Subject: Wafer handling robot for our inspection tools

Hello,

We build inspection tools for 300 mm wafers and need a robot that takes wafers from their carriers to the stage: it rises, turns and reaches straight out. We fit 150 a year. Works cost should stay under 12,000 euros.

It must lift 300 mm at 250 mm/s and turn 170° each way at 240°/s. The farthest wafer centre is 540 mm from the turning axis, and the reach out to it, from where the wafer turns, may take 1.2 s. It carries 3 kg where the blade is clamped, blade included, and repeats within ±0.2 mm. With a wafer on, it must turn inside a 600 mm circle. It must also find which carrier slots are filled.

Our blade has a tang 40 mm wide and 2 mm thick, with two 3 mm pin holes 22 mm apart. Its vacuum port is midway between them, 250 mm from the wafer's centre.

Lowered, with the arm drawn in, our blade off and cables unplugged, it may be 430 mm wide, 400 mm deep and 770 mm high. Two people carry it in, so 45 kg at most. The deck has four M8 threads on 240 x 340 mm and two 6 mm dowels, 120 mm apart on the rear bolts' line. An 88 mm exhaust opening lies 75 mm right and 82 mm forward of the pattern's middle. Connections go at the rear. Our controller gives 200 V three-phase servo outputs, 24 V, and 5 V for encoders; vacuum is -0.8 bar in a 6 mm tube.

The air at the wafer must stay ISO class 4. If power fails, the arm must not sink and the wafer must stay held. As the arm comes down, no gap under it may close below 25 mm, for fingers.

You have machining, sheet metal and assembly in house, we understand, and the usual suppliers for castings, extrusions, mouldings, printed parts, finishing and catalogue drives.

Regards,
Purchasing, inspection tools

# The design

**What the stations ask of the arm**

1. **Travel and loads.** The port is 250 mm from the wafer's centre, so I put it on the last joint's axis, which must then travel 290 mm outward. To turn inside 600 mm, a wafer of 150 mm radius needs its centre within 150 mm of the turning axis. The joint must therefore also pass at least 100 mm beyond that axis. I estimate 17.4 kg on the lift; with 3 kg of payload that is 20.4 x 9.81 = 200 N.

2. **Two folding links.** A single slide on the turret would need its rail 290 mm out plus half a 61 mm carriage, and would sweep 640 mm. Two links of 159.8 mm fold over the body instead. At ±70° the wrist moves 2 x 159.8 x sin 70° = 300 mm each way. The folded elbow ends 179 mm behind the body's middle, inside the 360 mm base.

3. **Motors below the links.** A hollow reducer is about 50 mm long, and the forearm has 23 mm between floor and lid. So belts drive elbow and wrist: 50 to 25 teeth, then 25 to 50. The wrist runs on a straight line and the hand keeps its heading. This also saves two motors and two reducers.

4. **Reach drive in the turret.** Turning then leaves the reach unchanged. With both motors on the carriage, the reach shaft would have to share the turn reducer's 21 mm bore with the leads.

**Lifting without height**

5. **Screw and motor side by side.** On the 15 mm base, a 120 mm motor, its 30 mm shaft and the 462 mm screw above it would end 627 mm up, 97 mm above the top plate's underside. That would raise the robot from 697 to at least 794 mm, over the 770 mm limit. A 1:1 belt puts it alongside. The 16 x 10 screw runs at 1500 rpm. The 0.64 N m motor gives 0.64 x 2π / 0.010 = 402 N before losses, rated 340 N against 200 N. Its spring brake holds 1.3 x 2π / 0.010 = 817 N.

6. **Two size 15 rails.** With the arm stretched forward, the moment is about 43 N m. Over blocks 86 mm apart on two rails that is 250 N per block, against 11.4 kN. The right rail lies on a shoulder and the saddle's rib on its blocks, which squares the carriage.

**Turning and reaching with one drive design**

7. **100 W motor, 2:1 belt, 50:1 strain wave unit, used twice.** The unit's seals drag with 0.36 N m, more than the motor's 0.32 N m, so a 1:1 belt would fail. At 2:1, (0.64 - 0.36) x 50 = 14 N m remain before losses.
   - Turn: rated 10 N m, peak 30. The stretched arm has about 0.5 kg m², so 240°/s in 0.25 s needs 8.4 N m plus the rotors' share. The motor runs at 4000 rpm, of 6000 allowed.
   - Reach: rated 8 N m, peak 16. Reaching 120°/s in 0.25 s needs about 0.47 x 8.4 = 3.9 N m.
   - The controller must limit current to 1.6 A for turn and 1.1 A for reach.

8. **Stops.** Urethane sleeves on hardened pins stop the turn at ±171° (30 / 0.095 = 316 N) and the reach at ±72.5° (16 / 0.0572 = 280 N). These forces are the motors' push alone. At 240°/s the stretched arm adds 0.5 x 0.5 x 4.19² = 4.4 J, besides the rotors' share; what that does to sleeves, pins and arm belts has to be worked out before release.

**Keeping play out of the arm**

9. **Steel-cord AT5 belts, 20 mm wide, on zero-gap pulleys.** The turn peak pulls 30 / 0.0398 = 754 N. Eleven meshing teeth carry 11 x 2 cm x 44 = 968 N. An eccentric idler tensions each belt from inside, so the cords never bend backward.

10. **Preloaded angular contact pairs on hollow steel posts.** The elbow's bearings stand 30 mm apart. Its 6.8 N m from forearm, hand and payload gives 227 N on each, besides the belts' pull. A keyless bush holds the shoulder pulley.

**Leads, vacuum and dust**

11. **A coil instead of a slip ring.** For ±170°, six turns of the leads round an acetal drum are enough and cost less. A flat woven band follows the lift. Vacuum tube and sensor lead run on through the hollow posts, with a spiral in a cup below the elbow.

12. **Holding the wafer.** A latching valve keeps its state without power.

13. **Air drawn downward.** The sinking turret displaces 0.040 m² x 0.25 m/s = 36 m³/h. An 87 m³/h fan over the exhaust opening exceeds that. Labyrinths with 0.4 mm gaps close elbow and wrist. The turret shell is 376 mm long, so it still fills the top plate's opening at full lift.

14. **Finding wafers.** A reflective sensor sits on the hand, facing away from the blade.

**Weight and cost at 150 a year**

15. **Aluminium plates.** Base, frame and top plate hold about 3,340 cm³. In steel they would add 17 kg and break the 45 kg limit. Two handles pass their pull through bars into the top plate.

16. **No casting tools.** Every casting would still need its seats machined, and 150 a year spreads the patterns thinly. The cost aim therefore favours plate, bar and sheet.

**How the pieces are made**

- 6061-T6, milled from plate: base, frame, carriage, drive plates and hand. Both links are hollowed from plate, with pocket corners a cutter can reach.
- 6061-T6, turned: turret foot, column, cap, elbow and wrist hubs, and pillars. The shell comes from drawn tube.
- 6061-T6 flat bar, sawn and drilled: posts and bars behind the covers.
- 5052-H32, laser-cut: covers and panels; the front and rear covers are then bent.
- 303, turned: shoulder tube, posts, spacers and eccentrics. Ring nuts are turned from brass.
- Acetal, turned: liner, drum and lead bushes. Handles are bent from 304 rod.
- Bought: motors, reducers, screw, rails, bearings, belts, pulleys, cable band, sensors, valve, fan and connectors. The FR4 junction board is etched and populated.

**Order of assembly**

1. Frame, posts and rails on the base; then screw, board, vacuum units and fan.
2. Saddle against the right blocks; tighten the left rail last. Mill the fitting plate to the measured gap at the nut.
3. Lift motor and belt; then the table with the turn drive, cable band and rear panel.
4. Turret foot, drum with coil, and column.
5. Reach plate with its tube; plug in the motor, then fit belt, pillars and cap.
6. Top plate, front cover, shell, hub and hatch.
7. First link, elbow, second link, wrist and hand; rear cover last.

The reach motor lifts out through the turret's hatch. Replacing either reducer belt means opening its drive at the pillars.

**Check against the brief**

- Lift 300 mm at 250 mm/s; turn ±170° at 240°/s: met by calculation.
- Farthest station: met, 550 mm against 540.
- Reach time: met by calculation. From -25°, where the wafer turns, to 65.2° takes 90.2° / 120°/s + 0.25 s = 1.0 s.
- Payload 3 kg: met by calculation at the drives' rated torques; to be tested at peak torque. The 30 N m turn peak exceeds the reducer's 25 N m rating, so its short-peak limit must be confirmed.
- Repeatability and ISO class 4: to be tested. The turret has a 1 mm gap and no seal.
- Turning circle: met, 530 mm against 600, with the shoulder at -25°.
- Size: met, 388 x 360 x 697 mm against 430 x 400 x 770, handles included.
- Mass: met, estimated at 35 kg against 45. The handles come off with the front cover, so it must be on for carrying.
- Deck pattern, exhaust, blade and supplies: met for the bolts (M8 on 240 x 340 mm), the exhaust (88 mm bore, 75 mm right, 82 mm forward), the tang's width (40.4 mm seat for 40) and the supplies (200 V motors, 24 V and 5 V electrics, 6 mm vacuum fitting). The dowels' fit isn't shown: both 6.02 mm holes are round and allow only 0.02 mm of error in the 120 mm spacing, so one must become a slot along their line. The hand's two 3 mm pins stand 22 mm apart along the tang; if the blade's holes lie across it, which the buyer has yet to say, the pins must move, and the slot for the sensor's lead must make way for one of them.
- Rear connections: met for power, signals, vacuum and the tool's earth strap. The strap's screw stands at the base's rear edge, between the dowels; at the front edge it would miss the need. A notch in the rear cover lets the cover come off with the strap on.
- Slot finding: to be tested. The sensor cannot face a station within 10° of the turn's middle. I must ask the buyer whether a carrier stands there; if so, the turn needs 180° each way, and new stops.
- Power failure: missed if the lift belt breaks or the tool's vacuum fails too, otherwise met. The brake is in the motor, so a broken belt lets the arm sink. A second spring brake must act on the screw and drop when a sensor there sees the belt fail; it needs 200 x 0.010 / 2π = 0.32 N m to hold the arm, and more to catch it falling. Room has to be found, and the drop before it grips is to be tested. A non-return valve and a small reservoir ahead of the latching valve must keep the wafer's vacuum if the tool's pump stops too; the reservoir's size and the places of both have to be worked out, and how long they outlast the leak under the wafer is to be tested.
- Finger gap: met, 35.3 mm under the elbow, when the lift just touches its buffer. Even a buffer squeezed flat leaves 35.3 - 10 = 25.3 mm. The column is 257 mm long for this: with 8 mm less, a squeeze of more than 2.3 mm would close the gap below 25 mm. The ball nut's screws meet the bearing cap's sooner, after 2.8 mm of squeeze, and that knock has to be worked out. A crash at full speed is to be tested. The arm also sweeps over the turret's top, with a gap that stays at 1.5 mm.
- 150 a year: served by processes without casting or moulding tools.
- 12,000 euros: not costed; every piece has to be priced before release. The repeated drive, belt-driven joints, lead coil and absence of casting tools serve it.

**Before this arm may hang over a hand**

The model that follows doesn't have the second brake with its belt sensor, the non-return valve and reservoir, the slot for the tool's second dowel, blade pins across the tang, or the wider turn. All of them hold up its release, the pins only if the blade's holes lie across its tang, and the wider turn only if a carrier stands at its middle.

design.py (build123d, millimetres) builds the pieces and their assembly, and ends with product, the parts list, where each made piece names the folder of its shop programs. Part 1 of 5:

FILE: design.py
"""Cleanroom wafer handling robot: lift (Z), turn (theta) and a belt-coupled arm for straight reach (R)."""

import math
from functools import cache

from build123d import *


# ---------------------------------------------------------------- standards
PITCH = {3: 0.5, 4: 0.7, 5: 0.8, 6: 1.0, 8: 1.25}
CLEARANCE = {3: 3.4, 4: 4.5, 5: 5.5, 6: 6.6, 8: 9.0}  # ISO 273 medium
COUNTERBORE = {3: 6.5, 4: 8.0, 5: 9.5, 6: 11.0, 8: 14.0}
HEAD_SINK = {3: 3.3, 4: 4.5, 5: 5.5, 6: 6.5, 8: 8.5}
CAP_HEAD = {3: (5.5, 2.5), 4: (7, 3), 5: (8.5, 4), 6: (10, 5), 8: (13, 6)}  # ISO 4762: head, key
BUTTON_HEAD = {3: (5.7, 1.65, 2), 4: (7.6, 2.2, 2.5)}  # ISO 7380: head, height, key
FLAT_HEAD = {3: (6.72, 2), 4: (8.96, 2.5)}  # ISO 10642: head, key
HEX_NUT = {3: (5.5, 2.4), 4: (7, 3.2), 5: (8, 4.7)}  # ISO 4032: across flats, height
DRILL_POINT = 140
DOWEL_D, DOWEL_L, DOWEL_DEPTH, PIN_D = 6, 16, 10, 3  # ISO 2338
KEYS = {10: (3, 1.8, 1.4), 14: (5, 3, 2.3), 17: (5, 3, 2.3)}  # DIN 6885 A, by shaft: width, depth in the shaft, depth in the hub
WASHER = (4.3, 8, 0.8)  # DIN 6798 A for M4, as tightened
SET_SCREW_L, FLAT_DEPTH = 6, 0.5  # ISO 4026 M4, on a shaft's flat or beside its key
LEAD_IN = 0.5  # chamfer on seats and spigots
PILOT_PLAY = 0.04  # comes off the spigot
PRESS, SLIP, DOWEL_SLOT = -0.02, 0.02, 1.5  # reamed under or over for bought dowels and rings; the second dowel of a pair stands in a slot
COVER_T, PANEL_T, LID_T = 1.52, 1.9, 3.04  # stock sheet
BAR_T, BAR_W = 12.7, 25.4  # stock flat bar

# ---------------------------------------------------------------- axes
AXIS_Y = -25  # theta and shoulder axis, ahead of the body's middle
LIFT = 300
TURN = 170  # each way
SWING = 70  # shoulder, each way from folded
LINK = 159.8  # between the centres of each link, at which its belt slips on without stretching
OVERTRAVEL = 3  # to the buffers

# ---------------------------------------------------------------- base and covers
BASE_W, BASE_T, BASE_CORNER = 324, 15, 12
BASE_D = 360
MOUNT_X, MOUNT_Y, MOUNT_BORE, MOUNT_SINK = 120, 170, 18, 9  # four M8 into the tool
MOUNT_DOWEL_X = 60  # two 6 mm dowels of the tool
EARTH_AT, EARTH_NOTCH = (0, 169), (16, 10)  # takes the earth strap of the tool; width and height of the rear cover's notch over it
BOND_AT, TERMINAL_T, TERMINAL_BARREL, TERMINAL_END = (-104, 96), 0.75, 3.3, 17  # ring terminal of the protective earth
BODY_W, BODY_TOP, BODY_R = 320, 542, 10
BODY_D = 320
COVER_FOOT = BASE_T + 0.5
INSIDE = BODY_W / 2 - COVER_T
SLOT_W, SLOT_TOP, SLOT_RELIEF, RELIEF_W = 240, 20.5, 24.5, 1.0
SLOT_FLANGE, FLANGE_R = 14, 1.6  # folded inward
FRONT_SCREW_Z = (525, 412)
SEAM_Y, SEAM_GAP = 115, 0.6  # where the two covers meet
SIDE_SCREW_Z = (40, 270, 500)
TOP_T, TOP_PLAY = 12, 0.3
TOP_Z = BODY_TOP - TOP_T
BAR_AT = INSIDE - BAR_T / 2  # middle of the bars behind the covers
BAR_HOLE = 7  # their holes, each side of the middle
POSTS = [(side * x, y) for side in (-1, 1) for x, y in ((130, -144), (BAR_AT, SEAM_Y))]  # the handle bars pass the front pair
POST_FOOT_SINK = 7.5
FRONT_BRACKET_L = 130
HANDLE_D, HANDLE_OUT, HANDLE_Z, HANDLE_R = 6.35, 31, 496, 12
HANDLE_SPAN, HANDLE_IN, HANDLE_SOCKET_D, HANDLE_THREAD = 120, 9.5, 6.5, 6.5  # the legs go through the cover into their bar
HANDLE_SLOT, HANDLE_HOLE = 2, 8  # room for the scatter of the bent handle's span
HANDLE_BAR_L, HANDLE_BAR_H, HANDLE_BAR_SCREW, HANDLE_COVER_SCREW = 150, 50.8, 40, 20

# ---------------------------------------------------------------- lift
RAIL_X, RAIL_SEAT_Y, RAIL_Z, RAIL_L = 68, 138, 62, 460
RAIL_W, RAIL_PITCH, RAIL_HOLES, RAIL_SINK = 15, 60, 8, 5.3  # size 15 profile rail
BLOCK_W, BLOCK_H, BLOCK_L, BLOCK_STEEL_L, BLOCK_HOLES = 34, 28, 61.4, 39.4, 26
BLOCK_Z, BLOCK_THREAD, BLOCK_SINK = (100, 186), 5, 4.3
FRAME_W, FRAME_FRONT, FRAME_BACK, FRAME_SCREW_Y = 174, 136, 154, 146
SECOND_RAIL_PLAY = 0.3  # the left rail is aligned to the right one, which lies against its shoulder
WINDOW_W, WINDOW_Z, WINDOW_R = 64, (20, 504), 9  # the lift belt passes between the sill and its pulley
FRAME_FOOT_X, FRAME_HEAD_X, FRAME_DOWEL_X = (-74, -44, 44, 74), (-74, -20, 20, 74), (-59, 59)
SCREW_Y, SCREW_Z, SCREW_L, SCREW_D, SCREW_LEAD = 131, 83, 395, 16, 10  # ball screw; SCREW_Z is its lower shoulder
JOURNAL_D, JOURNAL_L, JOURNAL_THREAD, SCREW_END_D, DRIVE_END_L, TOP_END_L = 12, 36, 14, 10, 20, 11
NUT_Z, NUT_D, NUT_L, NUT_FLANGE_D, NUT_FLANGE_T, NUT_FLATS, NUT_PCD = 112, 28, 57, 48, 10, 40, 38
NUT_ANGLES = (0, 45, 135, 180, 225, 315)
FIXED_BEARING, TOP_BEARING = (12, 28, 8), (10, 26, 8)  # 7001, 6000
SUPPORT_H, SUPPORT_W, SUPPORT_D, EAR_SPAN, EAR_T, EAR_SCREW_X, EAR_SCREW_Z = 24, 48, 38, 98, 14, 41, (5.5, 18.5)
CAP_NIP = 0.2  # the bearing pair stands proud of its support
FIXED_Z = SCREW_Z - CAP_NIP - SUPPORT_H
BEARING_CAP_T, BEARING_CAP_HOLES = 6, 28
COLLAR_D, COLLAR_L, LOCK_NUT_D, LOCK_NUT_T = 16.5, 10, 22, 5.4
BUFFER_D, BUFFER_BORE, BUFFER_T = 27, 18, 10
TOP_SUPPORT_Z = NUT_Z - NUT_FLANGE_T + NUT_L + LIFT + OVERTRAVEL + BUFFER_T
LIMIT_TRIP, LIMIT_HOLES, LIMIT_T, LIMIT_NOSE = OVERTRAVEL / 2, 10, 7, 28  # a block's steel body trips each sensor halfway to the buffer
LIMIT_Z = (BLOCK_Z[0] - BLOCK_STEEL_L / 2 - LIMIT_TRIP, BLOCK_Z[1] + LIFT + BLOCK_STEEL_L / 2 + LIMIT_TRIP)
SADDLE_W, SADDLE_T, SADDLE_Z = 174, 12, 80
SADDLE_BACK = RAIL_SEAT_Y - BLOCK_H
SADDLE_WINDOW = (72, 30, 171)  # width, height, level
DATUM_X, DATUM_W, DATUM_H = RAIL_X - BLOCK_W / 2, 8, 4  # the right blocks lie against this rib of the saddle
BRACKET_W, BRACKET_H, BRACKET_BACK, BRACKET_SCREW_X, BRACKET_SCREW_Z = 58, 38, 151, 23, (19, 31)
FITTING_T = 3  # milled to the gap measured between saddle and nut bracket, within 0.02
TABLE_TOP, TABLE_W, TABLE_NOSE = 222, 152, 62
DECK_T = 16  # under each reducer's flange
TABLE_Z = TABLE_TOP - DECK_T
TABLE_SCREW_X, TABLE_DOWEL_X = (-36, 0, 36), (-18, 18)
TABLE_POCKET, TABLE_POCKETS = (34, 44, 12), ((-35, 91), (35, 91))  # width, length, depth; from the theta axis
GUSSET_X, GUSSET_T, GUSSET_L, GUSSET_H, GUSSET_NOSE = 68, 10, 138, 80, 20
GUSSET_TOP_SCREWS, GUSSET_BACK_SCREWS = (40, 115), (22, 62)  # from its upper rear corner

# ---------------------------------------------------------------- belts (HTD 5M) and motors
BELT_PITCH, BELT_W = 5, 9
HTD = dict(back=1.17, land=0.57, tooth=((0.7, 1.9), (1.35, 1.1), (1.55, 0)))  # about the pitch line; half a tooth: along the belt, depth
GROOVE_DEPTH, GROOVE_R, GROOVE_FLANK, GROOVE_TIP_R = 2.16, 1.49, 6, 0.45  # of the pulleys
LIFT_TEETH, MOTOR_TEETH, INPUT_TEETH = 28, 16, 32  # 2 to 1 ahead of each reducer, whose seals drag with 0.36 N m
LIFT_BELT_TEETH, DRIVE_BELT_TEETH, DRIVE_CENTRES = 90, 58, 84
LIFT_CENTRES = (LIFT_BELT_TEETH - LIFT_TEETH) * BELT_PITCH / 2
PULLEY_SIZES = {LIFT_TEETH: (26, 48), MOTOR_TEETH: (20, 29)}  # hub, rim
PULLEY_HUB_L, PULLEY_RIM_T, PULLEY_FACE, INPUT_RIM_D = 7.5, 1.5, 10.5, 54
PULLEY_MID = PULLEY_HUB_L + PULLEY_RIM_T + PULLEY_FACE / 2
LIFT_KEY_L, LIFT_KEY_IN = 16, 10  # its middle, from the shaft's end
SMALL_MOTOR = dict(side=40, length=95, flange=4.5, pilot=30, pcd=46, screw=4, shaft=8, reach=25, plug=10, stagger=5.5)  # 100 W, 40 mm flange
BIG_MOTOR = dict(side=60, length=120, flange=6, pilot=50, pcd=70, screw=5, shaft=14, reach=30, plug=16, stagger=0)  # 200 W with brake, 60 mm flange
MOTOR_PLUGS, MOTOR_PLUG_H, MOTOR_PLUG_L = (26, 14), 8, 10  # power and encoder plugs, from the motor's tail; a small motor's leads leave along its side
TENSION_SLOT, TENSION_SHIFT = 4, 1  # the motor slides 3 in and 1 out
MOTOR_PLATE_T = 8
PILLAR_D, PILLAR_L, PILLAR_SPIGOT_D, PILLAR_SPIGOT_L = 16, 36, 10, 3
LIFT_MOTOR_ANGLE = 42  # from the screw, forward of the x axis
LIFT_PILLARS = ((-38, 38), (-38, -38), (41, 0))  # about the motor, x away from the screw
LIFT_PULLEY_Z = SCREW_Z - JOURNAL_L

# ---------------------------------------------------------------- theta and R drives
RATIO = 50  # size 20 hollow strain wave unit
REDUCER_D, REDUCER_FLANGE_D, REDUCER_FLANGE_T, REDUCER_PCD, REDUCER_SCREWS, REDUCER_DEPTH = 74, 95, 8, 84, 12, 25.5
OUTPUT_D, OUTPUT_Z, OUTPUT_PCD, OUTPUT_SCREWS, OUTPUT_PILOT = 62, 19, 46, 8, 2
INPUT_D, INPUT_Z, INPUT_PCD, INPUT_SCREWS, INPUT_SHAFT_D, REDUCER_BORE = 34, -31.5, 27.5, 6, 26, 21
INPUT_PILOT, INPUT_WEB, INPUT_THREAD, OUTPUT_THREAD = 3, 6, 4.5, 6
PILLAR_PCD, DRIVE_PLATE_W, FORK_ROOT, FORK_END, FORK_W, FORK_PLAY = 108, 96, 54, 96, 82, 0.1
SLIDE_L, SLIDE_W, SLIDE_EAR_W, SLIDE_EAR_END, SLIDE_EAR_T = 44, 59, 78, 10, 4  # the motor and its plugs pass through the fork
SLIDE_SCREW_X, SLIDE_SCREW_Y = (-14, 2), 34.5  # about the motor
DRIVE_PLATE_Z = -DECK_T - PILLAR_L  # its top, below the reducer's seat
TUBE_FLANGE_D, TUBE_FLANGE_T, TUBE_PCD, TUBE_SCREWS, TUBE_PILOT_D, TUBE_DOWEL_L = 44, 8, 33, 6, 20, 12
LINER_D, LINER_BORE, LINER_L = 19, 16, 100
DRUM_D, DRUM_BORE, DRUM_L, DRUM_HUB_D, DRUM_SEAT, DRUM_TIGHT = 52, 47, 114, 32, 12, 0.1  # stands on the liner, inside the trunk's coil
DRUM_SHELF, DRUM_SHELF_D, DRUM_SHELF_T, DRUM_MOUTH, DRUM_THROAT = 14, 74, 8, 32, (25, 3)
DRUM_WINDOW, DRUM_CLIP_ANGLE = (34, 24, 5), 25  # width, height, corner
COIL_R, COIL_TURNS, COIL_PITCH = 31.5, 6, 15.5
COLUMN_D, COLUMN_BORE, COLUMN_FLANGE_D, COLUMN_FLANGE_T, COLUMN_PCD, COLUMN_SCREWS = 84, 76.2, 120, 8, 106, 6
COLUMN_SPIGOT, COLUMN_RECESS, COLUMN_PORT_D, COLUMN_PORT_Z, DRIVER_HOLE = 2, 2.5, 25, 145, 9
GROMMET_BORE, GROMMET_D, GROMMET_LIP, GROMMET_GROOVE = 21, 29, 1.5, 7
TUBE_Z = DRIVE_PLATE_Z - MOTOR_PLATE_T + COLUMN_RECESS  # seat of the tubes' flanges
FOOT_T, FOOT_BORE, FOOT_WINDOWS, FOOT_WINDOW_D, FOOT_WINDOW_PCD = 14, 30, 9, 44, 168
FOOT_Z = TABLE_TOP + OUTPUT_Z - OUTPUT_PILOT
STOP_PIN_D, STOP_PIN_L, STOP_BORE, STOP_D, STOP_H = 8, 32, 7.7, 22, 16  # hardened pins, ISO 8734, and their urethane sleeves
TURN_STOP_R, STRIKER_UP = 95, 3
SWING_STOP_R, LUG_W, LUG_R, LUG_T = 60, 14, 68, 10
TURN_ANGLE, REACH_ANGLE, ARM_ANGLE = -90, -135, 90  # where the two motors and the folded arm's elbow stand, from the x axis

# ---------------------------------------------------------------- turret
TURRET_D, TURRET_TOP, SHELL_SCREW_DOWN, TURRET_GAP = 226, 603, 6, 1
SHELL_BORE, SHELL_L, SHELL_PLAY = 220.7, 376, 0.2
R_SEAT = 570  # seat of the R reducer
CAP_HUB_D, CAP_RECESS_D, CAP_FLOOR, CAP_WEB, CAP_RIM_BORE = 140, 96, 11, 5, 200
HATCH_FROM, HATCH_W, HATCH_R, HATCH_CORNER = 56, 84, 106, 8.5  # the R motor lifts out through the cap
COVER_SCREW_R, HATCH_EARTH_ANGLE = 105, -26
CAP_COVER_ANGLES, HATCH_ANGLES = (10, 65, 115, 170), (-100, -170)
COLUMN_Z = FOOT_Z + FOOT_T
COLUMN_L = R_SEAT + DRIVE_PLATE_Z - MOTOR_PLATE_T - COLUMN_Z

# ---------------------------------------------------------------- arm
UPPER_Z, UPPER_H, UPPER_R, UPPER_LID_T, UPPER_CHAMFER = 604.5, 26.5, 44, 5.5, 5
FORE_Z, FORE_H, FORE_R, FORE_CHAMFER = 638, 34, 50, 1
LOCK_HOLE_X = -45  # under the forearm's nose, for the transit lock
UPPER_WALL, UPPER_FLOOR, FORE_WALL, FORE_FLOOR, FORE_LEDGE, FORE_LID_T = 2.5, 4, 4.5, 8, 2, 3
LID_PLAY, HUB_GAP, BOSS_R, POCKET_R, LID_SEAM_X, LID_SEAM = 0.3, 0.6, 3.5, 5, 122, 0.1
LID_ROOM_R, LID_ROOM_H, LID_ROOM_END, LID_BOSS_R = 34, 3.5, 119, 5  # under the upper arm's lid, for the leads
SPINE_X, SPINE_Y, SPINE_NECK, SPINE_H = (46, 107), (-22, 16), (63, -3), 22.5  # stiffens the upper arm inside its belt; the neck passes the idler
LID_POSTS = [(52, 12), (52, -18)]  # inside the belt of each link
UPPER_SCREW_R, UPPER_SCREW_X, UPPER_NOSE_ANGLE = 38.5, 10, 50  # the wall's screws stand each side of the seam
FORE_SCREW_AT, FORE_NOSE_R, FORE_NOSE_ANGLE = (125, 37.8), 36.5, 45
MAZE_GAP, ELBOW_COLLAR_T, ELBOW_COLLAR_IN, WRIST_COLLAR_T, WRIST_COLLAR_IN = 0.4, 2.7, 2, 2.2, 3  # each lid's collar reaches into a groove
LEAD_Y, LEAD_CLIP_X = -7.5, (66, 101)  # in each link the leads part between two clips
LEAD_HOLE_R, LEAD_HOLE_D, LEAD_SLEEVE = 27, 7.7, (6.35, 7.94, 13)  # their lined hole up from the elbow's cup: bore, outside, length
TROUGH, TROUGH_DEPTH, CABLE_WAY_W = [(0, 0), (30, 0), (54, -6)], 5, 10  # hollow for the leads in the forearm's floor
AT5 = dict(back=0.89, land=0.61, tooth=((1.25, 1.2), (1.81, 0)))  # steel cords; its pulleys have zero-gap grooves
BIG_TEETH, SMALL_TEETH, ARM_BELT_TEETH, SMALL_RIM_D, SMALL_RIM_T = 50, 25, 102, 42.5, 1
ARM_BELT_W, ARM_BELT_STRAIN, BELT_SIDE, PULLEY_UP = 20, 0.0012, 0.5, 0.5  # the teeth begin just above each link's floor
ARM_FACE = ARM_BELT_W + 2 * BELT_SIDE
UPPER_FACE_Z, FORE_FACE_Z = UPPER_Z + UPPER_FLOOR + PULLEY_UP, FORE_Z + FORE_FLOOR + PULLEY_UP
JOINT_BEARING = (17, 30, 7)  # 7903 in pairs, back to back, in the joints; 6903 at the shoulder and in the idlers
JOINT_SPACER, INNER_LAND, OUTER_LAND = 4, 20.8, 26
JOINT_STACK = 2 * JOINT_BEARING[2] + JOINT_SPACER
POST_BORE, NARROW_BORE, POST_D = 12, 8.5, 19.5
POST_FLANGE_D, POST_FLANGE_T, POST_PCD, POST_SINK, POST_SHOULDER = 44, 5.5, 34, 1.5, 10  # the wrist's post
POST_SLOT_DEPTH = 3  # the leads pass under the flange
SLEEVE_D, SLEEVE_BORE, SLEEVE_UP, SLEEVE_L = 12.1, 11.1, 5, 23  # lines the wrist's post below its bush
BUSH_L, BUSH_BORE, BUSH_MOUTH, BUSH_FLANGE_D, BUSH_FLANGE_T, BUSH_TIGHT = 4.5, 7.5, 12, 15.5, 1, 0.06  # wherever the leads turn in an axle's mouth
RING_NUT_D, RING_NUT_T, THREAD_PITCH, THREAD_L, THREAD_RELIEF = 24, 5, 1, 5, (15.6, 1.5)  # M17 x 1
NOTCHES, NOTCH_PHASE, NOTCH_W, NOTCH_DEPTH, NOTCH_H = 4, 45, 3.2, 2.2, 2  # for the pegs of a socket
ELBOW_KEY_L, SHRINK = 12, 0.09  # at the elbow the standing pulley is keyed and the driven one shrunk on
NECK_TIP_D, NECK_TAPER_L = 29.4, 4  # the elbow hub's neck tapers, to lead its pulley on and spare the bearing's seat in it
SHOULDER_HUB_Z = R_SEAT + OUTPUT_Z - OUTPUT_PILOT
SHOULDER_SPIGOT_D, SHOULDER_SPIGOT_L, SHOULDER_BEARING_Z = 34, 2, 593.5
SHOULDER_PULLEY_Z = SHOULDER_BEARING_Z + JOINT_BEARING[2]
SHOULDER_SEAT_L, SHOULDER_NECK_D = 9.5, 28  # the shoulder pulley's centring bore
LOCKING_D, LOCKING_L, LOCKING_PCD, LOCKING_SCREWS = 31, 16, 24, 6  # keyless locking bush 17 x 31 above it
ELBOW_FLANGE_D, ELBOW_FLANGE_T, ELBOW_PCD, ELBOW_PILOT_D, ELBOW_PILOT_L = 66, 8, 56, 44, 2  # the elbow's post
ELBOW_SHOULDER = UPPER_FLOOR + PULLEY_UP - SMALL_RIM_T
ELBOW_HUB_Z, ELBOW_PULLEY_Z = UPPER_Z + ELBOW_SHOULDER + JOINT_BEARING[2], FORE_Z + JOINT_BEARING[2]  # one bearing lies under the hub, one in its spigot
ELBOW_SEAT_L, NUT_RECESS_D = 18, 30  # of the elbow pulley
ELBOW_HUB_D, ELBOW_HUB_BORE, ELBOW_SPIGOT_D, ELBOW_SPIGOT_L, ELBOW_HUB_PCD = 60, 22, 44, 6, 53  # the forearm lifts off over the elbow pulley
CUP_D, CUP_L, CUP_FLOOR, CUP_DROP, CUP_SCREW_DOWN = 70, 24, 2, 0.2, 4.5  # holds the leads' spiral, and stays 35 above the top plate for fingers
DOME_X, DOME_D, DOME_BORE, DOME_H, DOME_TOP = LINK - 5, 70, 56, 12.5, 2  # covers the leads' bow over the elbow
IDLER_X, IDLER_THROW, IDLER_HEAD_T, IDLER_UP, IDLER_BOSS_D, IDLER_BOSS_H, IDLER_SPACER_BORE = 84, 3, 1.5, 2, 8, 3.5, 14.5
ROLLER_D, TOMMY_X, TOMMY_D, TOMMY_DEPTH = 34, -5, 3.2, 4
WRIST_HUB_D = 58
WRIST_POST_Z = FORE_Z + FORE_FLOOR - POST_SINK
WRIST_HUB_Z = WRIST_POST_Z + POST_FLANGE_T + 1
WRIST_NECK_D, WRIST_NECK_L, WRIST_WEB, WRIST_PULLEY_PCD = 40, 13, 10, 49  # the wrist pulley bolts to its hub
WRIST_SPIGOT_D, WRIST_SPIGOT_L, HUB_PCD, HAND_RECESS = 34, 2, 46, 2.3
CIRCLIP_GROOVE, CIRCLIP_T = (31.4, 1.3), 1.2  # DIN 472

# ---------------------------------------------------------------- hand, about the wrist axis
HAND_Z, HAND_T, HAND_LID_T, HAND_W, HAND_FRONT, HAND_CORNER = 685, 8, 4, 60, -88, 1.5
HAND_BACK = 34
HAND_HOLE_X, HAND_DOWEL_Y = 20, -72
HAND_SCREW_Y = (-81, -43, 27)
BLADE_W, BLADE_T, BLADE_HEEL, BLADE_PIN_X = 40, 2, -22, 11  # seat for the blade, open toward +x
BLADE_NIP, BLADE_PLAY, BLADE_PIN_UP = 0.1, 0.4, 1.6  # the lid clamps the blade before it meets the hand
PORT_RING, PORT_GLAND = (4, 1), (5.9, 0.75)  # O-ring and its recess
HAND_SLOT, HAND_SINK = 4, 3.3  # the hand is set on its hub by 5 degrees each way, over half a belt tooth
LEAD_WAY, LEAD_WAY_W, LEAD_WAY_DEPTH = ((0, -6.2), (0, -15)), 4.5, 4.5
GRIP_SLEEVE = (2, 4.8, 10)  # squeezed round the sensor's lead in its channel: bore, outside, length
MAPPER_X, MAPPER_Y, MAPPER_Z, MAPPER_H, MAPPER_CHAMFER = (-81, -20), (-87, -22), 676, 15, 4
MAPPER_SCREW_X, MAPPER_SCREW_UP = (-52, -37), 6.5
MAPPER_LID_SCREWS = ((-57, -68.5), (-57, -43.5))
MAPPER_POCKET, MAPPER_FLOOR, MAPPER_LEDGE, MAPPER_WINDOW_W = (-77, -33.5, -83, -26), 4, 1.5, 36
MAPPER_MOUNT, MAPPER_PLAY = ((-25, -61), (-25, -33)), 0.1
PLUG_AT, PLUG_D, PLUG_UP, PLUG_HOLE = (-6, -45), 6.5, 5.7, 6.2

# ---------------------------------------------------------------- electrics and vacuum
PANEL_X, PANEL_Z, PANEL_SCREW_X, PANEL_SCREW_Z = (-144, -73), (22, 262), -81, (52, 172, 232)
SOCKET_X, SOCKET_Z, SOCKET_CUT, SOCKET_HOLES, SOCKET_FLANGE = -113, 88, 22, 30, (28, 40, 3)  # size 3A bulkhead housing for all three motors
SIGNAL_Z, SIGNAL_CUT, SIGNAL_HOLES, SIGNAL_SHELL = 178, (12, 41), 47, 6  # D-sub 25
JACK_POST_H = SIGNAL_SHELL - PANEL_T
INLET_Z, INLET_HOLE = 232, 14.3
SOCKET_BACK, SIGNAL_BACK, INLET_BACK = 8, 11, 14  # how far each stands in behind the panel
PANEL_WINDOW = (42, 188, 155)  # width, height, level
FAN_AT, FAN_SIDE, FAN_T, FAN_HOLES, FAN_BORE, GUARD_T = (75, -82), 92, 25, 82.5, 88, 1.6  # blows down into the tool's exhaust
BOARD_AT, BOARD_W, BOARD_D, BOARD_T, BOARD_HOLE_IN, STANDOFF_H = (-82, -87), 116, 84, 1.6, 5, 10
BOARD_PLUGS = {"J1": (-44, 0), "J2": (31, 33), "J3": (-26, 33), "J4": (1, 33), "J5": (50, 18), "J6": (-26, 18),
               "J7": (50, 3), "J8": (3, 18), "J9": (30, -33), "J10": (10, -33), "J11": (-12, -33)}
CELL_AT, CELL_PEG, CELL_PEG_D = (24, -12), (23.24, -6), 2.64  # holder of the AA back-up cell
VALVE_AT, FILTER_AT, SWITCH_AT, UNIT_L, UNIT_HOLES, UNIT_FOOT_T, PORT_UP = (-65, 60), (-65, 2), (-25, 5), 40, 12, 3, 9
UNIT_BORE, VALVE_SEAT = 2.5, 0.8  # the seat is the line's narrowest place, so the switch stays under its set point while the port is open
TRUNK_CLIP, LEAD_CLIP = dict(d=15, t=1.2, w=12, reach=16, screw=4), dict(d=6.5, t=1, w=9, reach=9, screw=3)
MOTOR_CLIP, COIL_CLIP = dict(d=9.5, t=1.2, w=10, reach=13, screw=4), dict(d=8, t=1.2, w=10, reach=12, screw=4)
ARM_CLIP = dict(d=4.8, t=1, w=9, reach=8, screw=3)
CONNECTOR, UNION_L, UNION_COLLAR, SPLICE_GAP = (14, 4, 2.8), 12, 2, 5.5  # the lead's connector passes every bore of the arm; the tube's union lies beside it
BARB_BORE, BARB_D, BARB_RIDGE = 1.3, 2.1, 2.5  # for the 3 mm tube
M12 = dict(size=12, thread=16, pitch=1.5, length=10, flange=20, back=13, nut=(19, 3), depth=7, plug=(14.5, 37))  # IEC 61076-2 sockets, mounted from the rear
M8 = dict(size=8, thread=10, pitch=0.75, length=8, flange=13, back=10, nut=(12, 2.5), depth=6, plug=(10, 27))  # plug: diameter, length
PLUG_PANEL_Y, PLUG_PANEL_Z, PLUG_PANEL_SCREW_Y, PLUG_PANEL_SCREW_Z = (-52, 6), (110, 200), (-30, 0), 192  # hangs on the left gusset
WAYS_Y, WAYS_Z, SOCKET_PLAY = (-37, -12), (125, 148), 0.2
LIMIT_CLIP_Z = (200, 350)
BAND_X, BAND_W, BAND_T, BAND_NIP, BAND_PITCH, BAND_POCKET = -118, 38, 7, 0.5, 6, 5.4  # flat band that carries the six moving leads side by side
BAND_ENDS, BAND_BEND_Z = (108, 260), 84  # levels of its moving and its fixed end, and of its bend's middle with the lift down
BAND_CLAMP_W, BAND_CLAMP_H, BAND_CLAMP_T, BAND_SCREW_X, BAND_UP = 56, 16, 12, 23.5, 5
HANGER_Y, HANGER_HOLE_X, HANGER_EDGE, HANGER_KNEE = AXIS_Y + DRIVE_PLATE_W / 2, 26, 8, 143  # the moving end hangs on the theta drive's plate
GUIDE_Y, GUIDE_X, GUIDE_FOOT, GUIDE_SCREW_Z = SEAM_Y - BAR_W / 2 - LID_T, (-158, -90), 70, (100, 220)  # a guide backs the fixed leg
BAND_Y = (HANGER_Y - BAND_UP, GUIDE_Y - BAND_UP)
TRUNK_X, TRUNK_Z, GUIDE_CLIP_AT = -55, 134, (-128, 205)

UP, DOWN, FRONT, BACK, LEFT, RIGHT = (0, 0, 1), (0, 0, -1), (0, -1, 0), (0, 1, 0), (-1, 0, 0), (1, 0, 0)
ON_FLOOR = (Align.CENTER, Align.CENTER, Align.MIN)
HANGING = (Align.CENTER, Align.CENTER, Align.MAX)


# ================================================================ patterns and features
def polar(radius, degrees):
    return radius * math.cos(math.radians(degrees)), radius * math.sin(math.radians(degrees))


def ring(diameter, count, start=0.0, about=(0, 0)):
    return [(about[0] + x, about[1] + y) for x, y in (polar(diameter / 2, start + 360 * k / count) for k in range(count))]


def square(x, y, about=(0, 0)):
    return [(about[0] + i * x, about[1] + j * y) for i, j in ((1, 1), (-1, 1), (-1, -1), (1, -1))]


def both_sides(x, y, start=0):
    return [(start + x, -y), (start + x, y)]


def level(points, z):
    return [(x, y, z) for x, y in points]


def facing(points, out=UP):
    """Places on a face, with z pointing out of it."""
    return [Location(Plane(origin=p, z_dir=out)) for p in points]


def turned(outline):
    """The half section of a round piece, from (diameter, z) corners; a third figure chamfers that corner."""
    corners = []
    for before, here, after in zip([outline[-1], *outline], outline, [*outline[1:], outline[0]]):
        point = Vector(here[0] / 2, here[1])
        if len(here) == 3:
            corners += [point + (Vector(other[0] / 2, other[1]) - point).normalized() * here[2] for other in (before, after)]
        else:
            corners.append(point)
    return [(p.X, p.Y) for p in corners]


def revolved(outline):
    with BuildPart() as piece:
        with BuildSketch(Plane.XZ):
            Polygon(*turned(outline), align=None)
        revolve(axis=Axis.Z)
    return piece.part


def cut_holes(points, out, steps):
    """Cuts a hole whose wall runs through steps of (diameter, depth) at each point."""
    cutter = revolved([(0, 0), *((d, -depth) for d, depth in steps), *([(0, -steps[-1][1])] if steps[-1][0] else [])])
    with Locations(*facing(points, out)):
        add(cutter, mode=Mode.SUBTRACT)


def point_of(d):
    return d / 2 / math.tan(math.radians(DRILL_POINT / 2))


def plain_holes(points, d, depth, out=UP):
    cut_holes(points, out, [(d, 0), (d, depth)])


def seats(points, d, depth, out=UP):
    """A flat-bottomed or through bore with a lead-in."""
    cut_holes(points, out, [(d + 2 * LEAD_IN, 0), (d, LEAD_IN), (d, depth)])


def dowel_holes(points, d, depth, out=UP):
    """Blind, reamed to depth for a press fit, with the pilot drill's end below."""
    pilot = d - 0.2
    cut_holes(points, out, [(d + PRESS + 2 * LEAD_IN, 0), (d + PRESS, LEAD_IN), (d + PRESS, depth), (pilot, depth), (pilot, depth + 1),
                            (0, depth + 1 + point_of(pilot))])


def dowel_seats(points, d, depth, out=UP):
    """A reamed hole for the first dowel of a pair, and a slot along x for the second."""
    seats(points[:1], d + SLIP, depth, out)
    with BuildSketch(Plane(points[1], RIGHT, out)) as slot:
        SlotCenterToCenter(DOWEL_SLOT, d + SLIP)
    extrude(slot.sketch, amount=-1.5 * d, mode=Mode.SUBTRACT)


def tapped_holes(points, size, depth, out=UP):
    """Blind, with the core hole two pitches deeper."""
    core, end = size - PITCH[size], depth + 2 * PITCH[size]
    cut_holes(points, out, [(size, 0), (size, depth), (core, depth), (core, end), (0, end + point_of(core))])


def counterbored_holes(points, size, sink, depth, out=UP):
    cut_holes(points, out, [(COUNTERBORE[size], 0), (COUNTERBORE[size], sink), (CLEARANCE[size], sink), (CLEARANCE[size], depth)])


def countersunk_holes(points, size, depth, out=UP):
    head = FLAT_HEAD[size][0]
    cut_holes(points, out, [(head, 0), (CLEARANCE[size], (head - CLEARANCE[size]) / 2), (CLEARANCE[size], depth)])


def pitch_radius(teeth):
    return teeth * BELT_PITCH / (2 * math.pi)


def tip_diameter(teeth, form=HTD):
    return round(2 * (pitch_radius(teeth) - form["land"]), 2)


def whole_tooth(form):
    return [(-along, depth) for along, depth in form["tooth"][::-1]] + list(form["tooth"])


def cut_grooves(teeth, phase, z, width):
    """HTD 5M grooves: a round bottom, leaning flanks and rounded tips."""
    tip = tip_diameter(teeth) / 2
    centre, flare = tip - GROOVE_DEPTH + GROOVE_R, 2 * GROOVE_DEPTH
    (x, y), (dx, dy) = polar(GROOVE_R, 90 + GROOVE_FLANK), polar(flare, GROOVE_FLANK)
    with BuildSketch() as groove:
        with BuildLine():
            Polyline((centre + x, y), (centre + x + dx, y + dy), (centre + x + dx, -y - dy), (centre + x, -y))
            ThreePointArc((centre + x, -y), (centre - GROOVE_R, 0), (centre + x, y))
        make_face()
    with BuildSketch() as wheel:
        Circle(tip)
        with PolarLocations(0, teeth, phase):
            add(groove.sketch, mode=Mode.SUBTRACT)
        fillet([v for v in wheel.vertices() if math.hypot(v.X, v.Y) > tip - 0.01], GROOVE_TIP_R)
    with BuildSketch(Plane.XY.offset(z)) as waste:
        Circle(tip + GROOVE_DEPTH)
        add(wheel.sketch, mode=Mode.SUBTRACT)
    extrude(waste.sketch, amount=width, mode=Mode.SUBTRACT)


def link_outline(r0, r1):
    """Two round ends, LINK apart, joined by tangents."""
    lean = 90 - math.degrees(math.asin((r0 - r1) / LINK))
    (ax, ay), (bx, by) = polar(r0, lean), polar(r1, lean)
    with BuildSketch() as outline:
        with BuildLine():
            Line((ax, ay), (LINK + bx, by))
            ThreePointArc((LINK + bx, by), (LINK + r1, 0), (LINK + bx, -by))
            Line((LINK + bx, -by), (ax, -ay))
            ThreePointArc((ax, -ay), (-r0, 0), (ax, ay))
        make_face()
    return outline.sketch


# ================================================================ belt runs
def belt_run(wheels, strain=0):
    """Spans and arcs of a pitch line that goes anticlockwise round wheels of (x, y, radius); each span as long as it is unstrained."""
    normals = []
    for (x0, y0, r0), (x1, y1, r1) in zip(wheels, wheels[1:] + wheels[:1]):
        normals.append(math.atan2(y1 - y0, x1 - x0) - math.acos((r0 - r1) / math.hypot(x1 - x0, y1 - y0)))
    legs = []
    for k, (x, y, r) in enumerate(wheels):
        wrap = (normals[k] - normals[k - 1]) % math.tau
        x1, y1, r1 = wheels[(k + 1) % len(wheels)]
        span = math.sqrt((x1 - x) ** 2 + (y1 - y) ** 2 - (r - r1) ** 2) / (1 + strain)
        legs.append(dict(x=x, y=y, r=r, start=normals[k - 1], wrap=wrap, span=span, strain=strain))
    return legs


def belt_point(legs, s, out):
    """The point s along the pitch line and out from it."""
    s %= sum(leg["r"] * leg["wrap"] + leg["span"] for leg in legs)
    for leg in legs:
        arc = leg["r"] * leg["wrap"]
        if s <= arc + leg["span"] or leg is legs[-1]:
            angle, on = leg["start"] + min(s, arc) / leg["r"], max(s - arc, 0) * (1 + leg["strain"])
            return (leg["x"] + (leg["r"] + out) * math.cos(angle) - on * math.sin(angle), leg["y"] + (leg["r"] + out) * math.sin(angle) + on * math.cos(angle))
        s -= arc + leg["span"]


def groove_phase(legs, k, teeth):
    """Where the grooves of wheel k lie, if the belt's first tooth is at the start of its run."""
    before = sum(leg["r"] * leg["wrap"] + leg["span"] for leg in legs[:k])
    return math.degrees(legs[k]["start"] + (-before % BELT_PITCH) / legs[k]["r"]) % (360 / teeth)


def arm_run(idler_y):
    """The idler runs inside the belt, on its teeth, so that the steel cords are never bent back."""
    return belt_run([(0, 0, pitch_radius(BIG_TEETH)), (LINK, 0, pitch_radius(SMALL_TEETH)),
                     (IDLER_X, idler_y, ROLLER_D / 2 + AT5["tooth"][0][1] + AT5["land"])], ARM_BELT_STRAIN)


def tight_idler():
    """How far from the link's middle the idler stands when the belt is tensioned."""
    near, far = 12, 24
    for _ in range(30):
        y = (near + far) / 2
        length = sum(leg["r"] * leg["wrap"] + leg["span"] for leg in arm_run(y))
        near, far = (y, far) if length < ARM_BELT_TEETH * BELT_PITCH else (near, y)
    return round(y, 2)


IDLER_Y = tight_idler()
ARM_RUN = arm_run(IDLER_Y)
DRIVE_RUN = belt_run([(0, 0, pitch_radius(INPUT_TEETH)), (DRIVE_CENTRES, 0, pitch_radius(MOTOR_TEETH))])
LIFT_RUN = belt_run([(0, 0, pitch_radius(LIFT_TEETH)), (LIFT_CENTRES, 0, pitch_radius(LIFT_TEETH))])
BIG_PHASE, SMALL_PHASE = groove_phase(ARM_RUN, 0, BIG_TEETH), groove_phase(ARM_RUN, 1, SMALL_TEETH)
INPUT_PHASE, MOTOR_PHASE = groove_phase(DRIVE_RUN, 0, INPUT_TEETH), groove_phase(DRIVE_RUN, 1, MOTOR_TEETH)

# ================================================================ hole patterns that two pieces share
LIFT_MOTOR_AT = (polar(LIFT_CENTRES, -LIFT_MOTOR_ANGLE)[0], SCREW_Y + polar(LIFT_CENTRES, -LIFT_MOTOR_ANGLE)[1])
LIFT_MOTOR = Location((*LIFT_MOTOR_AT, 0), (0, 0, -LIFT_MOTOR_ANGLE))
LIFT_PILLAR_HOLES = [tuple((LIFT_MOTOR * Pos(x, y)).position)[:2] for x, y in LIFT_PILLARS]
POST_SCREWS = [(x, y + dy) for x, y in POSTS for dy in (-BAR_HOLE, BAR_HOLE)]
HANGER_SCREWS = [(dx, -BAR_AT) for dx in (-BAR_HOLE, BAR_HOLE)] + square(BAR_AT, HANDLE_BAR_SCREW)
FRAME_FOOT_SCREWS, FRAME_HEAD_SCREWS, FRAME_DOWELS = ([(x, FRAME_SCREW_Y) for x in row] for row in (FRAME_FOOT_X, FRAME_HEAD_X, FRAME_DOWEL_X))
RAIL_SCREWS = [(x, RAIL_Z + RAIL_L / 2 + (k - (RAIL_HOLES - 1) / 2) * RAIL_PITCH) for x in (-RAIL_X, RAIL_X) for k in range(RAIL_HOLES)]
EAR_SCREWS = [(x, z) for x in (-EAR_SCREW_X, EAR_SCREW_X) for z in EAR_SCREW_Z]
SUPPORT_SCREWS = [(x, foot + z) for foot in (FIXED_Z, TOP_SUPPORT_Z) for x, z in EAR_SCREWS]
LIMIT_SCREW_Z = [z + dz for z in LIMIT_Z for dz in (-LIMIT_HOLES / 2, LIMIT_HOLES / 2)]
BLOCKS = [(x, z) for x in (-RAIL_X, RAIL_X) for z in BLOCK_Z]
BLOCK_SCREWS = [p for block in BLOCKS for p in square(BLOCK_HOLES / 2, BLOCK_HOLES / 2, block)]
BRACKET_SCREWS = [(x, z) for x in (-BRACKET_SCREW_X, BRACKET_SCREW_X) for z in BRACKET_SCREW_Z]
NUT_SCREWS = [polar(NUT_PCD / 2, angle) for angle in NUT_ANGLES]
BEARING_CAP_SCREWS = square(BEARING_CAP_HOLES / 2, BEARING_CAP_HOLES / 2)
GUSSET_SCREWS = [(x, TABLE_Z - down) for x in (-GUSSET_X, GUSSET_X) for down in GUSSET_BACK_SCREWS]
SADDLE_MID = SADDLE_BACK - SADDLE_T / 2 - AXIS_Y  # from the theta axis
TABLE_SCREWS = [(x, SADDLE_MID) for x in TABLE_SCREW_X] + [(x, SADDLE_MID - SADDLE_T / 2 - out) for x in (-GUSSET_X, GUSSET_X) for out in GUSSET_TOP_SCREWS]
TABLE_DOWELS = [(x, SADDLE_MID) for x in TABLE_DOWEL_X]
PILLARS = ring(PILLAR_PCD, 4, 45)
SLIDE_SCREWS = [(x, side * SLIDE_SCREW_Y) for x in SLIDE_SCREW_X for side in (-1, 1)]
REDUCER_HOLES, OUTPUT_HOLES, INPUT_HOLES = ring(REDUCER_PCD, REDUCER_SCREWS), ring(OUTPUT_PCD, OUTPUT_SCREWS), ring(INPUT_PCD, INPUT_SCREWS)
TUBE_HOLES, TUBE_DOWEL, COLUMN_HOLES = ring(TUBE_PCD, TUBE_SCREWS, 30), (TUBE_PCD / 2, 0), ring(COLUMN_PCD, COLUMN_SCREWS, 15)
COLUMN_HEAD_HOLES = ring(PILLAR_PCD, 4, 45 + REACH_ANGLE - TURN_ANGLE)
CAP_COVER_HOLES, HATCH_HOLES = ([polar(COVER_SCREW_R, angle) for angle in angles] for angles in (CAP_COVER_ANGLES, HATCH_ANGLES))
HATCH_EARTH, SHELL_ANGLES = polar(COVER_SCREW_R, HATCH_EARTH_ANGLE), range(0, 360, 90)
SWING_STOPS = [(0, -SWING_STOP_R), (0, SWING_STOP_R)]
POST_HOLES, ELBOW_HOLES, WRIST_HOLES, WRIST_PULLEY_HOLES = ring(POST_PCD, 4, 45), ring(ELBOW_HUB_PCD, 6), ring(HUB_PCD, 4, 45), ring(WRIST_PULLEY_PCD, 6)
ELBOW_POST_HOLES, CUP_ANGLES, DOME_HOLES = ring(ELBOW_PCD, 6, 30), range(0, 360, 120), ring((DOME_D + DOME_BORE) / 2, 3)
UPPER_WALL_SCREWS = both_sides(LID_SEAM_X - UPPER_SCREW_X, UPPER_SCREW_R)
ELBOW_LID_SCREWS = both_sides(LID_SEAM_X + UPPER_SCREW_X, UPPER_SCREW_R) + both_sides(*polar(UPPER_SCREW_R, UPPER_NOSE_ANGLE), LINK)
FORE_WALL_SCREWS = both_sides(*FORE_SCREW_AT) + both_sides(*polar(FORE_NOSE_R, FORE_NOSE_ANGLE), LINK)
UPPER_LID_SCREWS, FORE_LID_SCREWS = LID_POSTS + UPPER_WALL_SCREWS, LID_POSTS + FORE_WALL_SCREWS
IDLER_SCREW, ARM_CLIP_SCREWS = (IDLER_X + IDLER_THROW, IDLER_Y), [(x, LEAD_Y - ARM_CLIP["reach"]) for x in LEAD_CLIP_X]
HAND_SCREWS = [(x, y) for x in (-HAND_HOLE_X, HAND_HOLE_X) for y in HAND_SCREW_Y]
HAND_DOWELS, BLADE_PINS = [(x, HAND_DOWEL_Y) for x in (-HAND_HOLE_X, HAND_HOLE_X)], [(-BLADE_PIN_X, 0), (BLADE_PIN_X, 0)]
BOARD_HOLES = square(BOARD_W / 2 - BOARD_HOLE_IN, BOARD_D / 2 - BOARD_HOLE_IN)
STANDOFFS = [(BOARD_AT[0] + x, BOARD_AT[1] + y) for x, y in BOARD_HOLES]
UNIT_SCREWS = [(x + side * UNIT_HOLES, y) for x, y in (FILTER_AT, VALVE_AT, SWITCH_AT) for side in (-1, 1)]
FAN_SCREWS = square(FAN_HOLES / 2, FAN_HOLES / 2, FAN_AT)
BAND_SCREWS = [[(BAND_X + side * BAND_SCREW_X, z - BAND_CLAMP_H / 2) for side in (-1, 1)] for z in BAND_ENDS]
HANGER_HOLES = [(side * HANGER_HOLE_X, TABLE_TOP + DRIVE_PLATE_Z - MOTOR_PLATE_T / 2) for side in (-1, 1)]
GUIDE_HOLES = [(-BAR_AT, z) for z in GUIDE_SCREW_Z]
TRUNK_CLIP_SCREWS = [(TRUNK_X, TRUNK_Z - MOTOR_CLIP["reach"]), (GUIDE_CLIP_AT[0] + TRUNK_CLIP["reach"], GUIDE_CLIP_AT[1])]
PLUG_PANEL_SCREWS = [(y, PLUG_PANEL_SCREW_Z) for y in PLUG_PANEL_SCREW_Y]
PLUG_WAYS = [(y, z) for z in WAYS_Z for y in WAYS_Y]  # reach motor, its encoder, vacuum, mapping sensor
FRONT_COVER_SIDE = [(SEAM_Y - BAR_HOLE, z) for z in SIDE_SCREW_Z]
REAR_COVER_SIDE = [(SEAM_Y + BAR_HOLE, z) for z in SIDE_SCREW_Z]

HANDLE_ENDS, HANDLE_BAR_SIDE = ([(-y, HANDLE_Z), (y, HANDLE_Z)] for y in (HANDLE_SPAN / 2, HANDLE_COVER_SCREW))


# ================================================================ base, frame and covers
def make_base_plate():
    with BuildPart() as base:
        with BuildSketch() as plan:
            Rectangle(BASE_W, BASE_D)
            chamfer(plan.vertices(), BASE_CORNER)
        extrude(amount=BASE_T)
        cut_holes(level(square(MOUNT_X, MOUNT_Y), BASE_T), UP, [(MOUNT_BORE, 0), (MOUNT_BORE, MOUNT_SINK), (CLEARANCE[8], MOUNT_SINK), (CLEARANCE[8], BASE_T)])
        seats(level([(-MOUNT_DOWEL_X, MOUNT_Y), (MOUNT_DOWEL_X, MOUNT_Y)], BASE_T), DOWEL_D + SLIP, BASE_T)
        dowel_seats(level(FRAME_DOWELS, BASE_T), DOWEL_D, BASE_T)
        counterbored_holes(level(FRAME_FOOT_SCREWS, 0), 8, HEAD_SINK[8], BASE_T, DOWN)
        counterbored_holes(level(POST_SCREWS, 0), 4, POST_FOOT_SINK, BASE_T, DOWN)
        seats(level(LIFT_PILLAR_HOLES, BASE_T), PILLAR_SPIGOT_D, PILLAR_SPIGOT_L + 0.5)
        plain_holes(level(LIFT_PILLAR_HOLES, BASE_T), 5, BASE_T)
        plain_holes([(*FAN_AT, BASE_T)], FAN_BORE, BASE_T)
        tapped_holes(level([EARTH_AT, BOND_AT, *FAN_SCREWS], BASE_T), 4, 10)
        tapped_holes(level(STANDOFFS + UNIT_SCREWS, BASE_T), 3, 8)
    return base.part


def make_upright_frame():
    """Origin under the middle of the plane of the rail seats."""
    height, front, back, mid = TOP_Z - BASE_T, FRAME_FRONT - RAIL_SEAT_Y, FRAME_BACK - RAIL_SEAT_Y, FRAME_SCREW_Y - RAIL_SEAT_Y
    right = RAIL_X - RAIL_W / 2
    left = SECOND_RAIL_PLAY - right
    with BuildPart() as frame:
        with BuildSketch():
            Polygon((-FRAME_W / 2, 0), (left, 0), (left, front), (right, front), (right, 0), (FRAME_W / 2, 0), (FRAME_W / 2, back), (-FRAME_W / 2, back),
                    align=None)
        extrude(amount=height)
        with BuildSketch(Plane.XZ):
            with Locations((0, sum(WINDOW_Z) / 2 - BASE_T)):
                RectangleRounded(WINDOW_W, WINDOW_Z[1] - WINDOW_Z[0], WINDOW_R)
        extrude(amount=back, both=True, mode=Mode.SUBTRACT)
        plain_holes([(x, 0, z - BASE_T) for x, z in RAIL_SCREWS] + [(PANEL_SCREW_X, 0, z - BASE_T) for z in PANEL_SCREW_Z], 4, back, FRONT)
        plain_holes([(x, front, z - BASE_T) for x, z in SUPPORT_SCREWS], 5, back - front, FRONT)
        tapped_holes([(x, mid, 0) for x in FRAME_FOOT_X], 8, 17, DOWN)
        tapped_holes([(x, mid, height) for x in FRAME_HEAD_X], 6, 13)
        dowel_holes([(x, mid, 0) for x in FRAME_DOWEL_X], DOWEL_D, DOWEL_DEPTH, DOWN)
        dowel_holes([(x, mid, height) for x in FRAME_DOWEL_X], DOWEL_D, DOWEL_DEPTH)
        tapped_holes([(FRAME_W / 2, mid, z - BASE_T) for z in (*LIMIT_SCREW_Z, *LIMIT_CLIP_Z)], 3, 7, RIGHT)
    return frame.part


def make_top_plate():
    with BuildPart() as top:
        with BuildSketch():
            RectangleRounded(2 * (INSIDE - TOP_PLAY), 2 * (INSIDE - TOP_PLAY), BODY_R - COVER_T)
            with Locations((0, AXIS_Y)):
                Circle(TURRET_D / 2 + TURRET_GAP, mode=Mode.SUBTRACT)
        extrude(amount=TOP_T)
        counterbored_holes(level(POST_SCREWS + HANGER_SCREWS, TOP_T), 4, HEAD_SINK[4], TOP_T)
        counterbored_holes(level(FRAME_HEAD_SCREWS, TOP_T), 6, HEAD_SINK[6], TOP_T)
        dowel_seats(level(FRAME_DOWELS, 0), DOWEL_D, TOP_T, DOWN)
    return top.part


def make_side_post():
    """Carries the top plate; the rear pair takes the covers' screws, and the left one of these the band's guide."""
    height = TOP_Z - BASE_T
    with BuildPart() as post:
        Box(BAR_T, BAR_W, height, align=ON_FLOOR)
        plain_holes([(BAR_T / 2, y, z - BASE_T) for y in (-BAR_HOLE, BAR_HOLE) for z in SIDE_SCREW_Z], 4, BAR_T, RIGHT)
        tapped_holes([(0, -BAR_W / 2, z - BASE_T) for z in GUIDE_SCREW_Z], 4, 8, FRONT)
        tapped_holes([(0, y, 0) for y in (-BAR_HOLE, BAR_HOLE)], 4, 11, DOWN)
        tapped_holes([(0, y, height) for y in (-BAR_HOLE, BAR_HOLE)], 4, 11)
    return post.part


def make_front_bracket():
    """Hangs from the top plate behind the two screws of the front cover."""
    with BuildPart() as bracket:
        Box(BAR_W, BAR_T, FRONT_BRACKET_L, align=HANGING)
        plain_holes([(0, -BAR_T / 2, z - TOP_Z) for z in FRONT_SCREW_Z], 4, BAR_T, FRONT)
        tapped_holes([(x, 0, 0) for x in (-BAR_HOLE, BAR_HOLE)], 4, 11)
    return bracket.part


def make_handle_bar():
    """Takes the pull of a handle into the top plate; it comes off with the front cover."""
    socket, (near, far) = HANDLE_IN - COVER_T, [(BAR_T / 2, y, z - TOP_Z) for y, z in HANDLE_ENDS]
    with BuildPart() as bar:
        Box(BAR_T, HANDLE_BAR_L, HANDLE_BAR_H, align=HANGING)
        cut_holes([near], RIGHT, [(HANDLE_SOCKET_D, 0), (HANDLE_SOCKET_D, socket), (CLEARANCE[4], socket), (CLEARANCE[4], BAR_T)])
        for width, depth in ((HANDLE_SOCKET_D, socket), (CLEARANCE[4], BAR_T)):
            with BuildSketch(Plane(far, BACK, RIGHT)):
                SlotCenterToCenter(HANDLE_SLOT, width)
            extrude(amount=-depth, mode=Mode.SUBTRACT)
        plain_holes([(BAR_T / 2, y, z - TOP_Z) for y, z in HANDLE_BAR_SIDE], 4, BAR_T, RIGHT)
        tapped_holes([(0, y, 0) for y in (-HANDLE_BAR_SCREW, HANDLE_BAR_SCREW)], 4, 11)
    return bar.part


def make_handle():
    with BuildPart() as handle:
        with BuildLine() as path:
            FilletPolyline((-HANDLE_IN, -HANDLE_SPAN / 2), (HANDLE_OUT, -HANDLE_SPAN / 2), (HANDLE_OUT, HANDLE_SPAN / 2), (-HANDLE_IN, HANDLE_SPAN / 2),
                           radius=HANDLE_R)
        with BuildSketch(Plane.YZ.offset(-HANDLE_IN)):
            with Locations((-HANDLE_SPAN / 2, 0)):
                Circle(HANDLE_D / 2)
        sweep(path=path.line)
        tapped_holes([(-HANDLE_IN, y, 0) for y, _ in HANDLE_ENDS], 4, HANDLE_THREAD, LEFT)
    return handle.part


def cover_section(y0, y1):
    """What lies between y0 and y1 of the wall round the body."""
    with BuildSketch() as wall:
        RectangleRounded(BODY_W, BODY_D, BODY_R)
        RectangleRounded(2 * INSIDE, BODY_D - 2 * COVER_T, BODY_R - COVER_T, mode=Mode.SUBTRACT)
        with Locations((0, (y0 + y1) / 2)):
            Rectangle(2 * BODY_W, y1 - y0, mode=Mode.INTERSECT)
    return wall.sketch


def make_front_cover():
    face, bend = -BODY_D / 2, FLANGE_R + COVER_T
    with BuildPart() as cover:
        extrude(cover_section(-BODY_D, SEAM_Y - SEAM_GAP / 2), amount=BODY_TOP - COVER_FOOT)
        with BuildSketch(Plane.XZ.offset(-face)):  # the foot flange's room, with a relief slit at each end
            Rectangle(SLOT_W, 2 * (SLOT_TOP + bend - COVER_FOOT))
            with Locations(((SLOT_W - RELIEF_W) / 2, 0), ((RELIEF_W - SLOT_W) / 2, 0)):
                Rectangle(RELIEF_W, 2 * (SLOT_RELIEF - COVER_FOOT))
        extrude(amount=-COVER_T, mode=Mode.SUBTRACT)
        with BuildSketch(Plane.YZ):  # foot flange, folded inward
            with Locations((face + bend, SLOT_TOP + bend - COVER_FOOT)):
                Circle(bend)
                Circle(FLANGE_R, mode=Mode.SUBTRACT)
                Rectangle(bend, bend, align=Align.MAX, mode=Mode.INTERSECT)
            with Locations((face + bend, SLOT_TOP - COVER_FOOT)):
                Rectangle(SLOT_FLANGE - bend, COVER_T, align=Align.MIN)
        extrude(amount=SLOT_W / 2 - RELIEF_W, both=True)
        plain_holes([(0, face, z - COVER_FOOT) for z in FRONT_SCREW_Z], CLEARANCE[4], COVER_T, FRONT)
        plain_holes([(BODY_W / 2, y, z - COVER_FOOT) for y, z in FRONT_COVER_SIDE + HANDLE_BAR_SIDE], CLEARANCE[4], BODY_W, RIGHT)
        plain_holes([(BODY_W / 2, y, z - COVER_FOOT) for y, z in HANDLE_ENDS], HANDLE_HOLE, BODY_W, RIGHT)
    return cover.part


def panel_window():
    """Window for the connector panel, in x and height."""
    with BuildSketch() as window:
        with Locations((SOCKET_X, PANEL_WINDOW[2])):
            RectangleRounded(*PANEL_WINDOW[:2], 5)
    return window.sketch


def make_rear_cover():
    with BuildPart() as cover:
        extrude(cover_section(SEAM_Y + SEAM_GAP / 2, BODY_D), amount=BODY_TOP - COVER_FOOT)
        with BuildSketch(Plane((0, BODY_D / 2, -COVER_FOOT), RIGHT, FRONT)):
            add(panel_window())
            with Locations((EARTH_AT[0], COVER_FOOT)):  # passes over the earth screw and its strap
                Rectangle(EARTH_NOTCH[0], 2 * EARTH_NOTCH[1])
        extrude(amount=COVER_T, mode=Mode.SUBTRACT)
        plain_holes([(BODY_W / 2, y, z - COVER_FOOT) for y, z in REAR_COVER_SIDE], CLEARANCE[4], BODY_W, RIGHT)
    return cover.part


def make_connector_panel():
    """Drawn flat, x across and y up, with the origin under the sockets at floor level."""
    with BuildPart() as panel:
        with BuildSketch():
            with Locations((sum(PANEL_X) / 2 - SOCKET_X, sum(PANEL_Z) / 2)):
                RectangleRounded(PANEL_X[1] - PANEL_X[0], PANEL_Z[1] - PANEL_Z[0], 3)
            with Locations((0, SIGNAL_Z)):
                RectangleRounded(*SIGNAL_CUT, 2, mode=Mode.SUBTRACT)
            with Locations((0, SOCKET_Z)):
                RectangleRounded(SOCKET_CUT, SOCKET_CUT, 2, mode=Mode.SUBTRACT)
        extrude(amount=PANEL_T)
        plain_holes([(0, SOCKET_Z + side * SOCKET_HOLES / 2, PANEL_T) for side in (-1, 1)], CLEARANCE[3], PANEL_T)
        plain_holes([(0, INLET_Z, PANEL_T)], INLET_HOLE, PANEL_T)
        plain_holes([(0, SIGNAL_Z + side * SIGNAL_HOLES / 2, PANEL_T) for side in (-1, 1)], 3.2, PANEL_T)
        plain_holes([(PANEL_SCREW_X - SOCKET_X, z, PANEL_T) for z in PANEL_SCREW_Z], CLEARANCE[4], PANEL_T)
    return panel.part
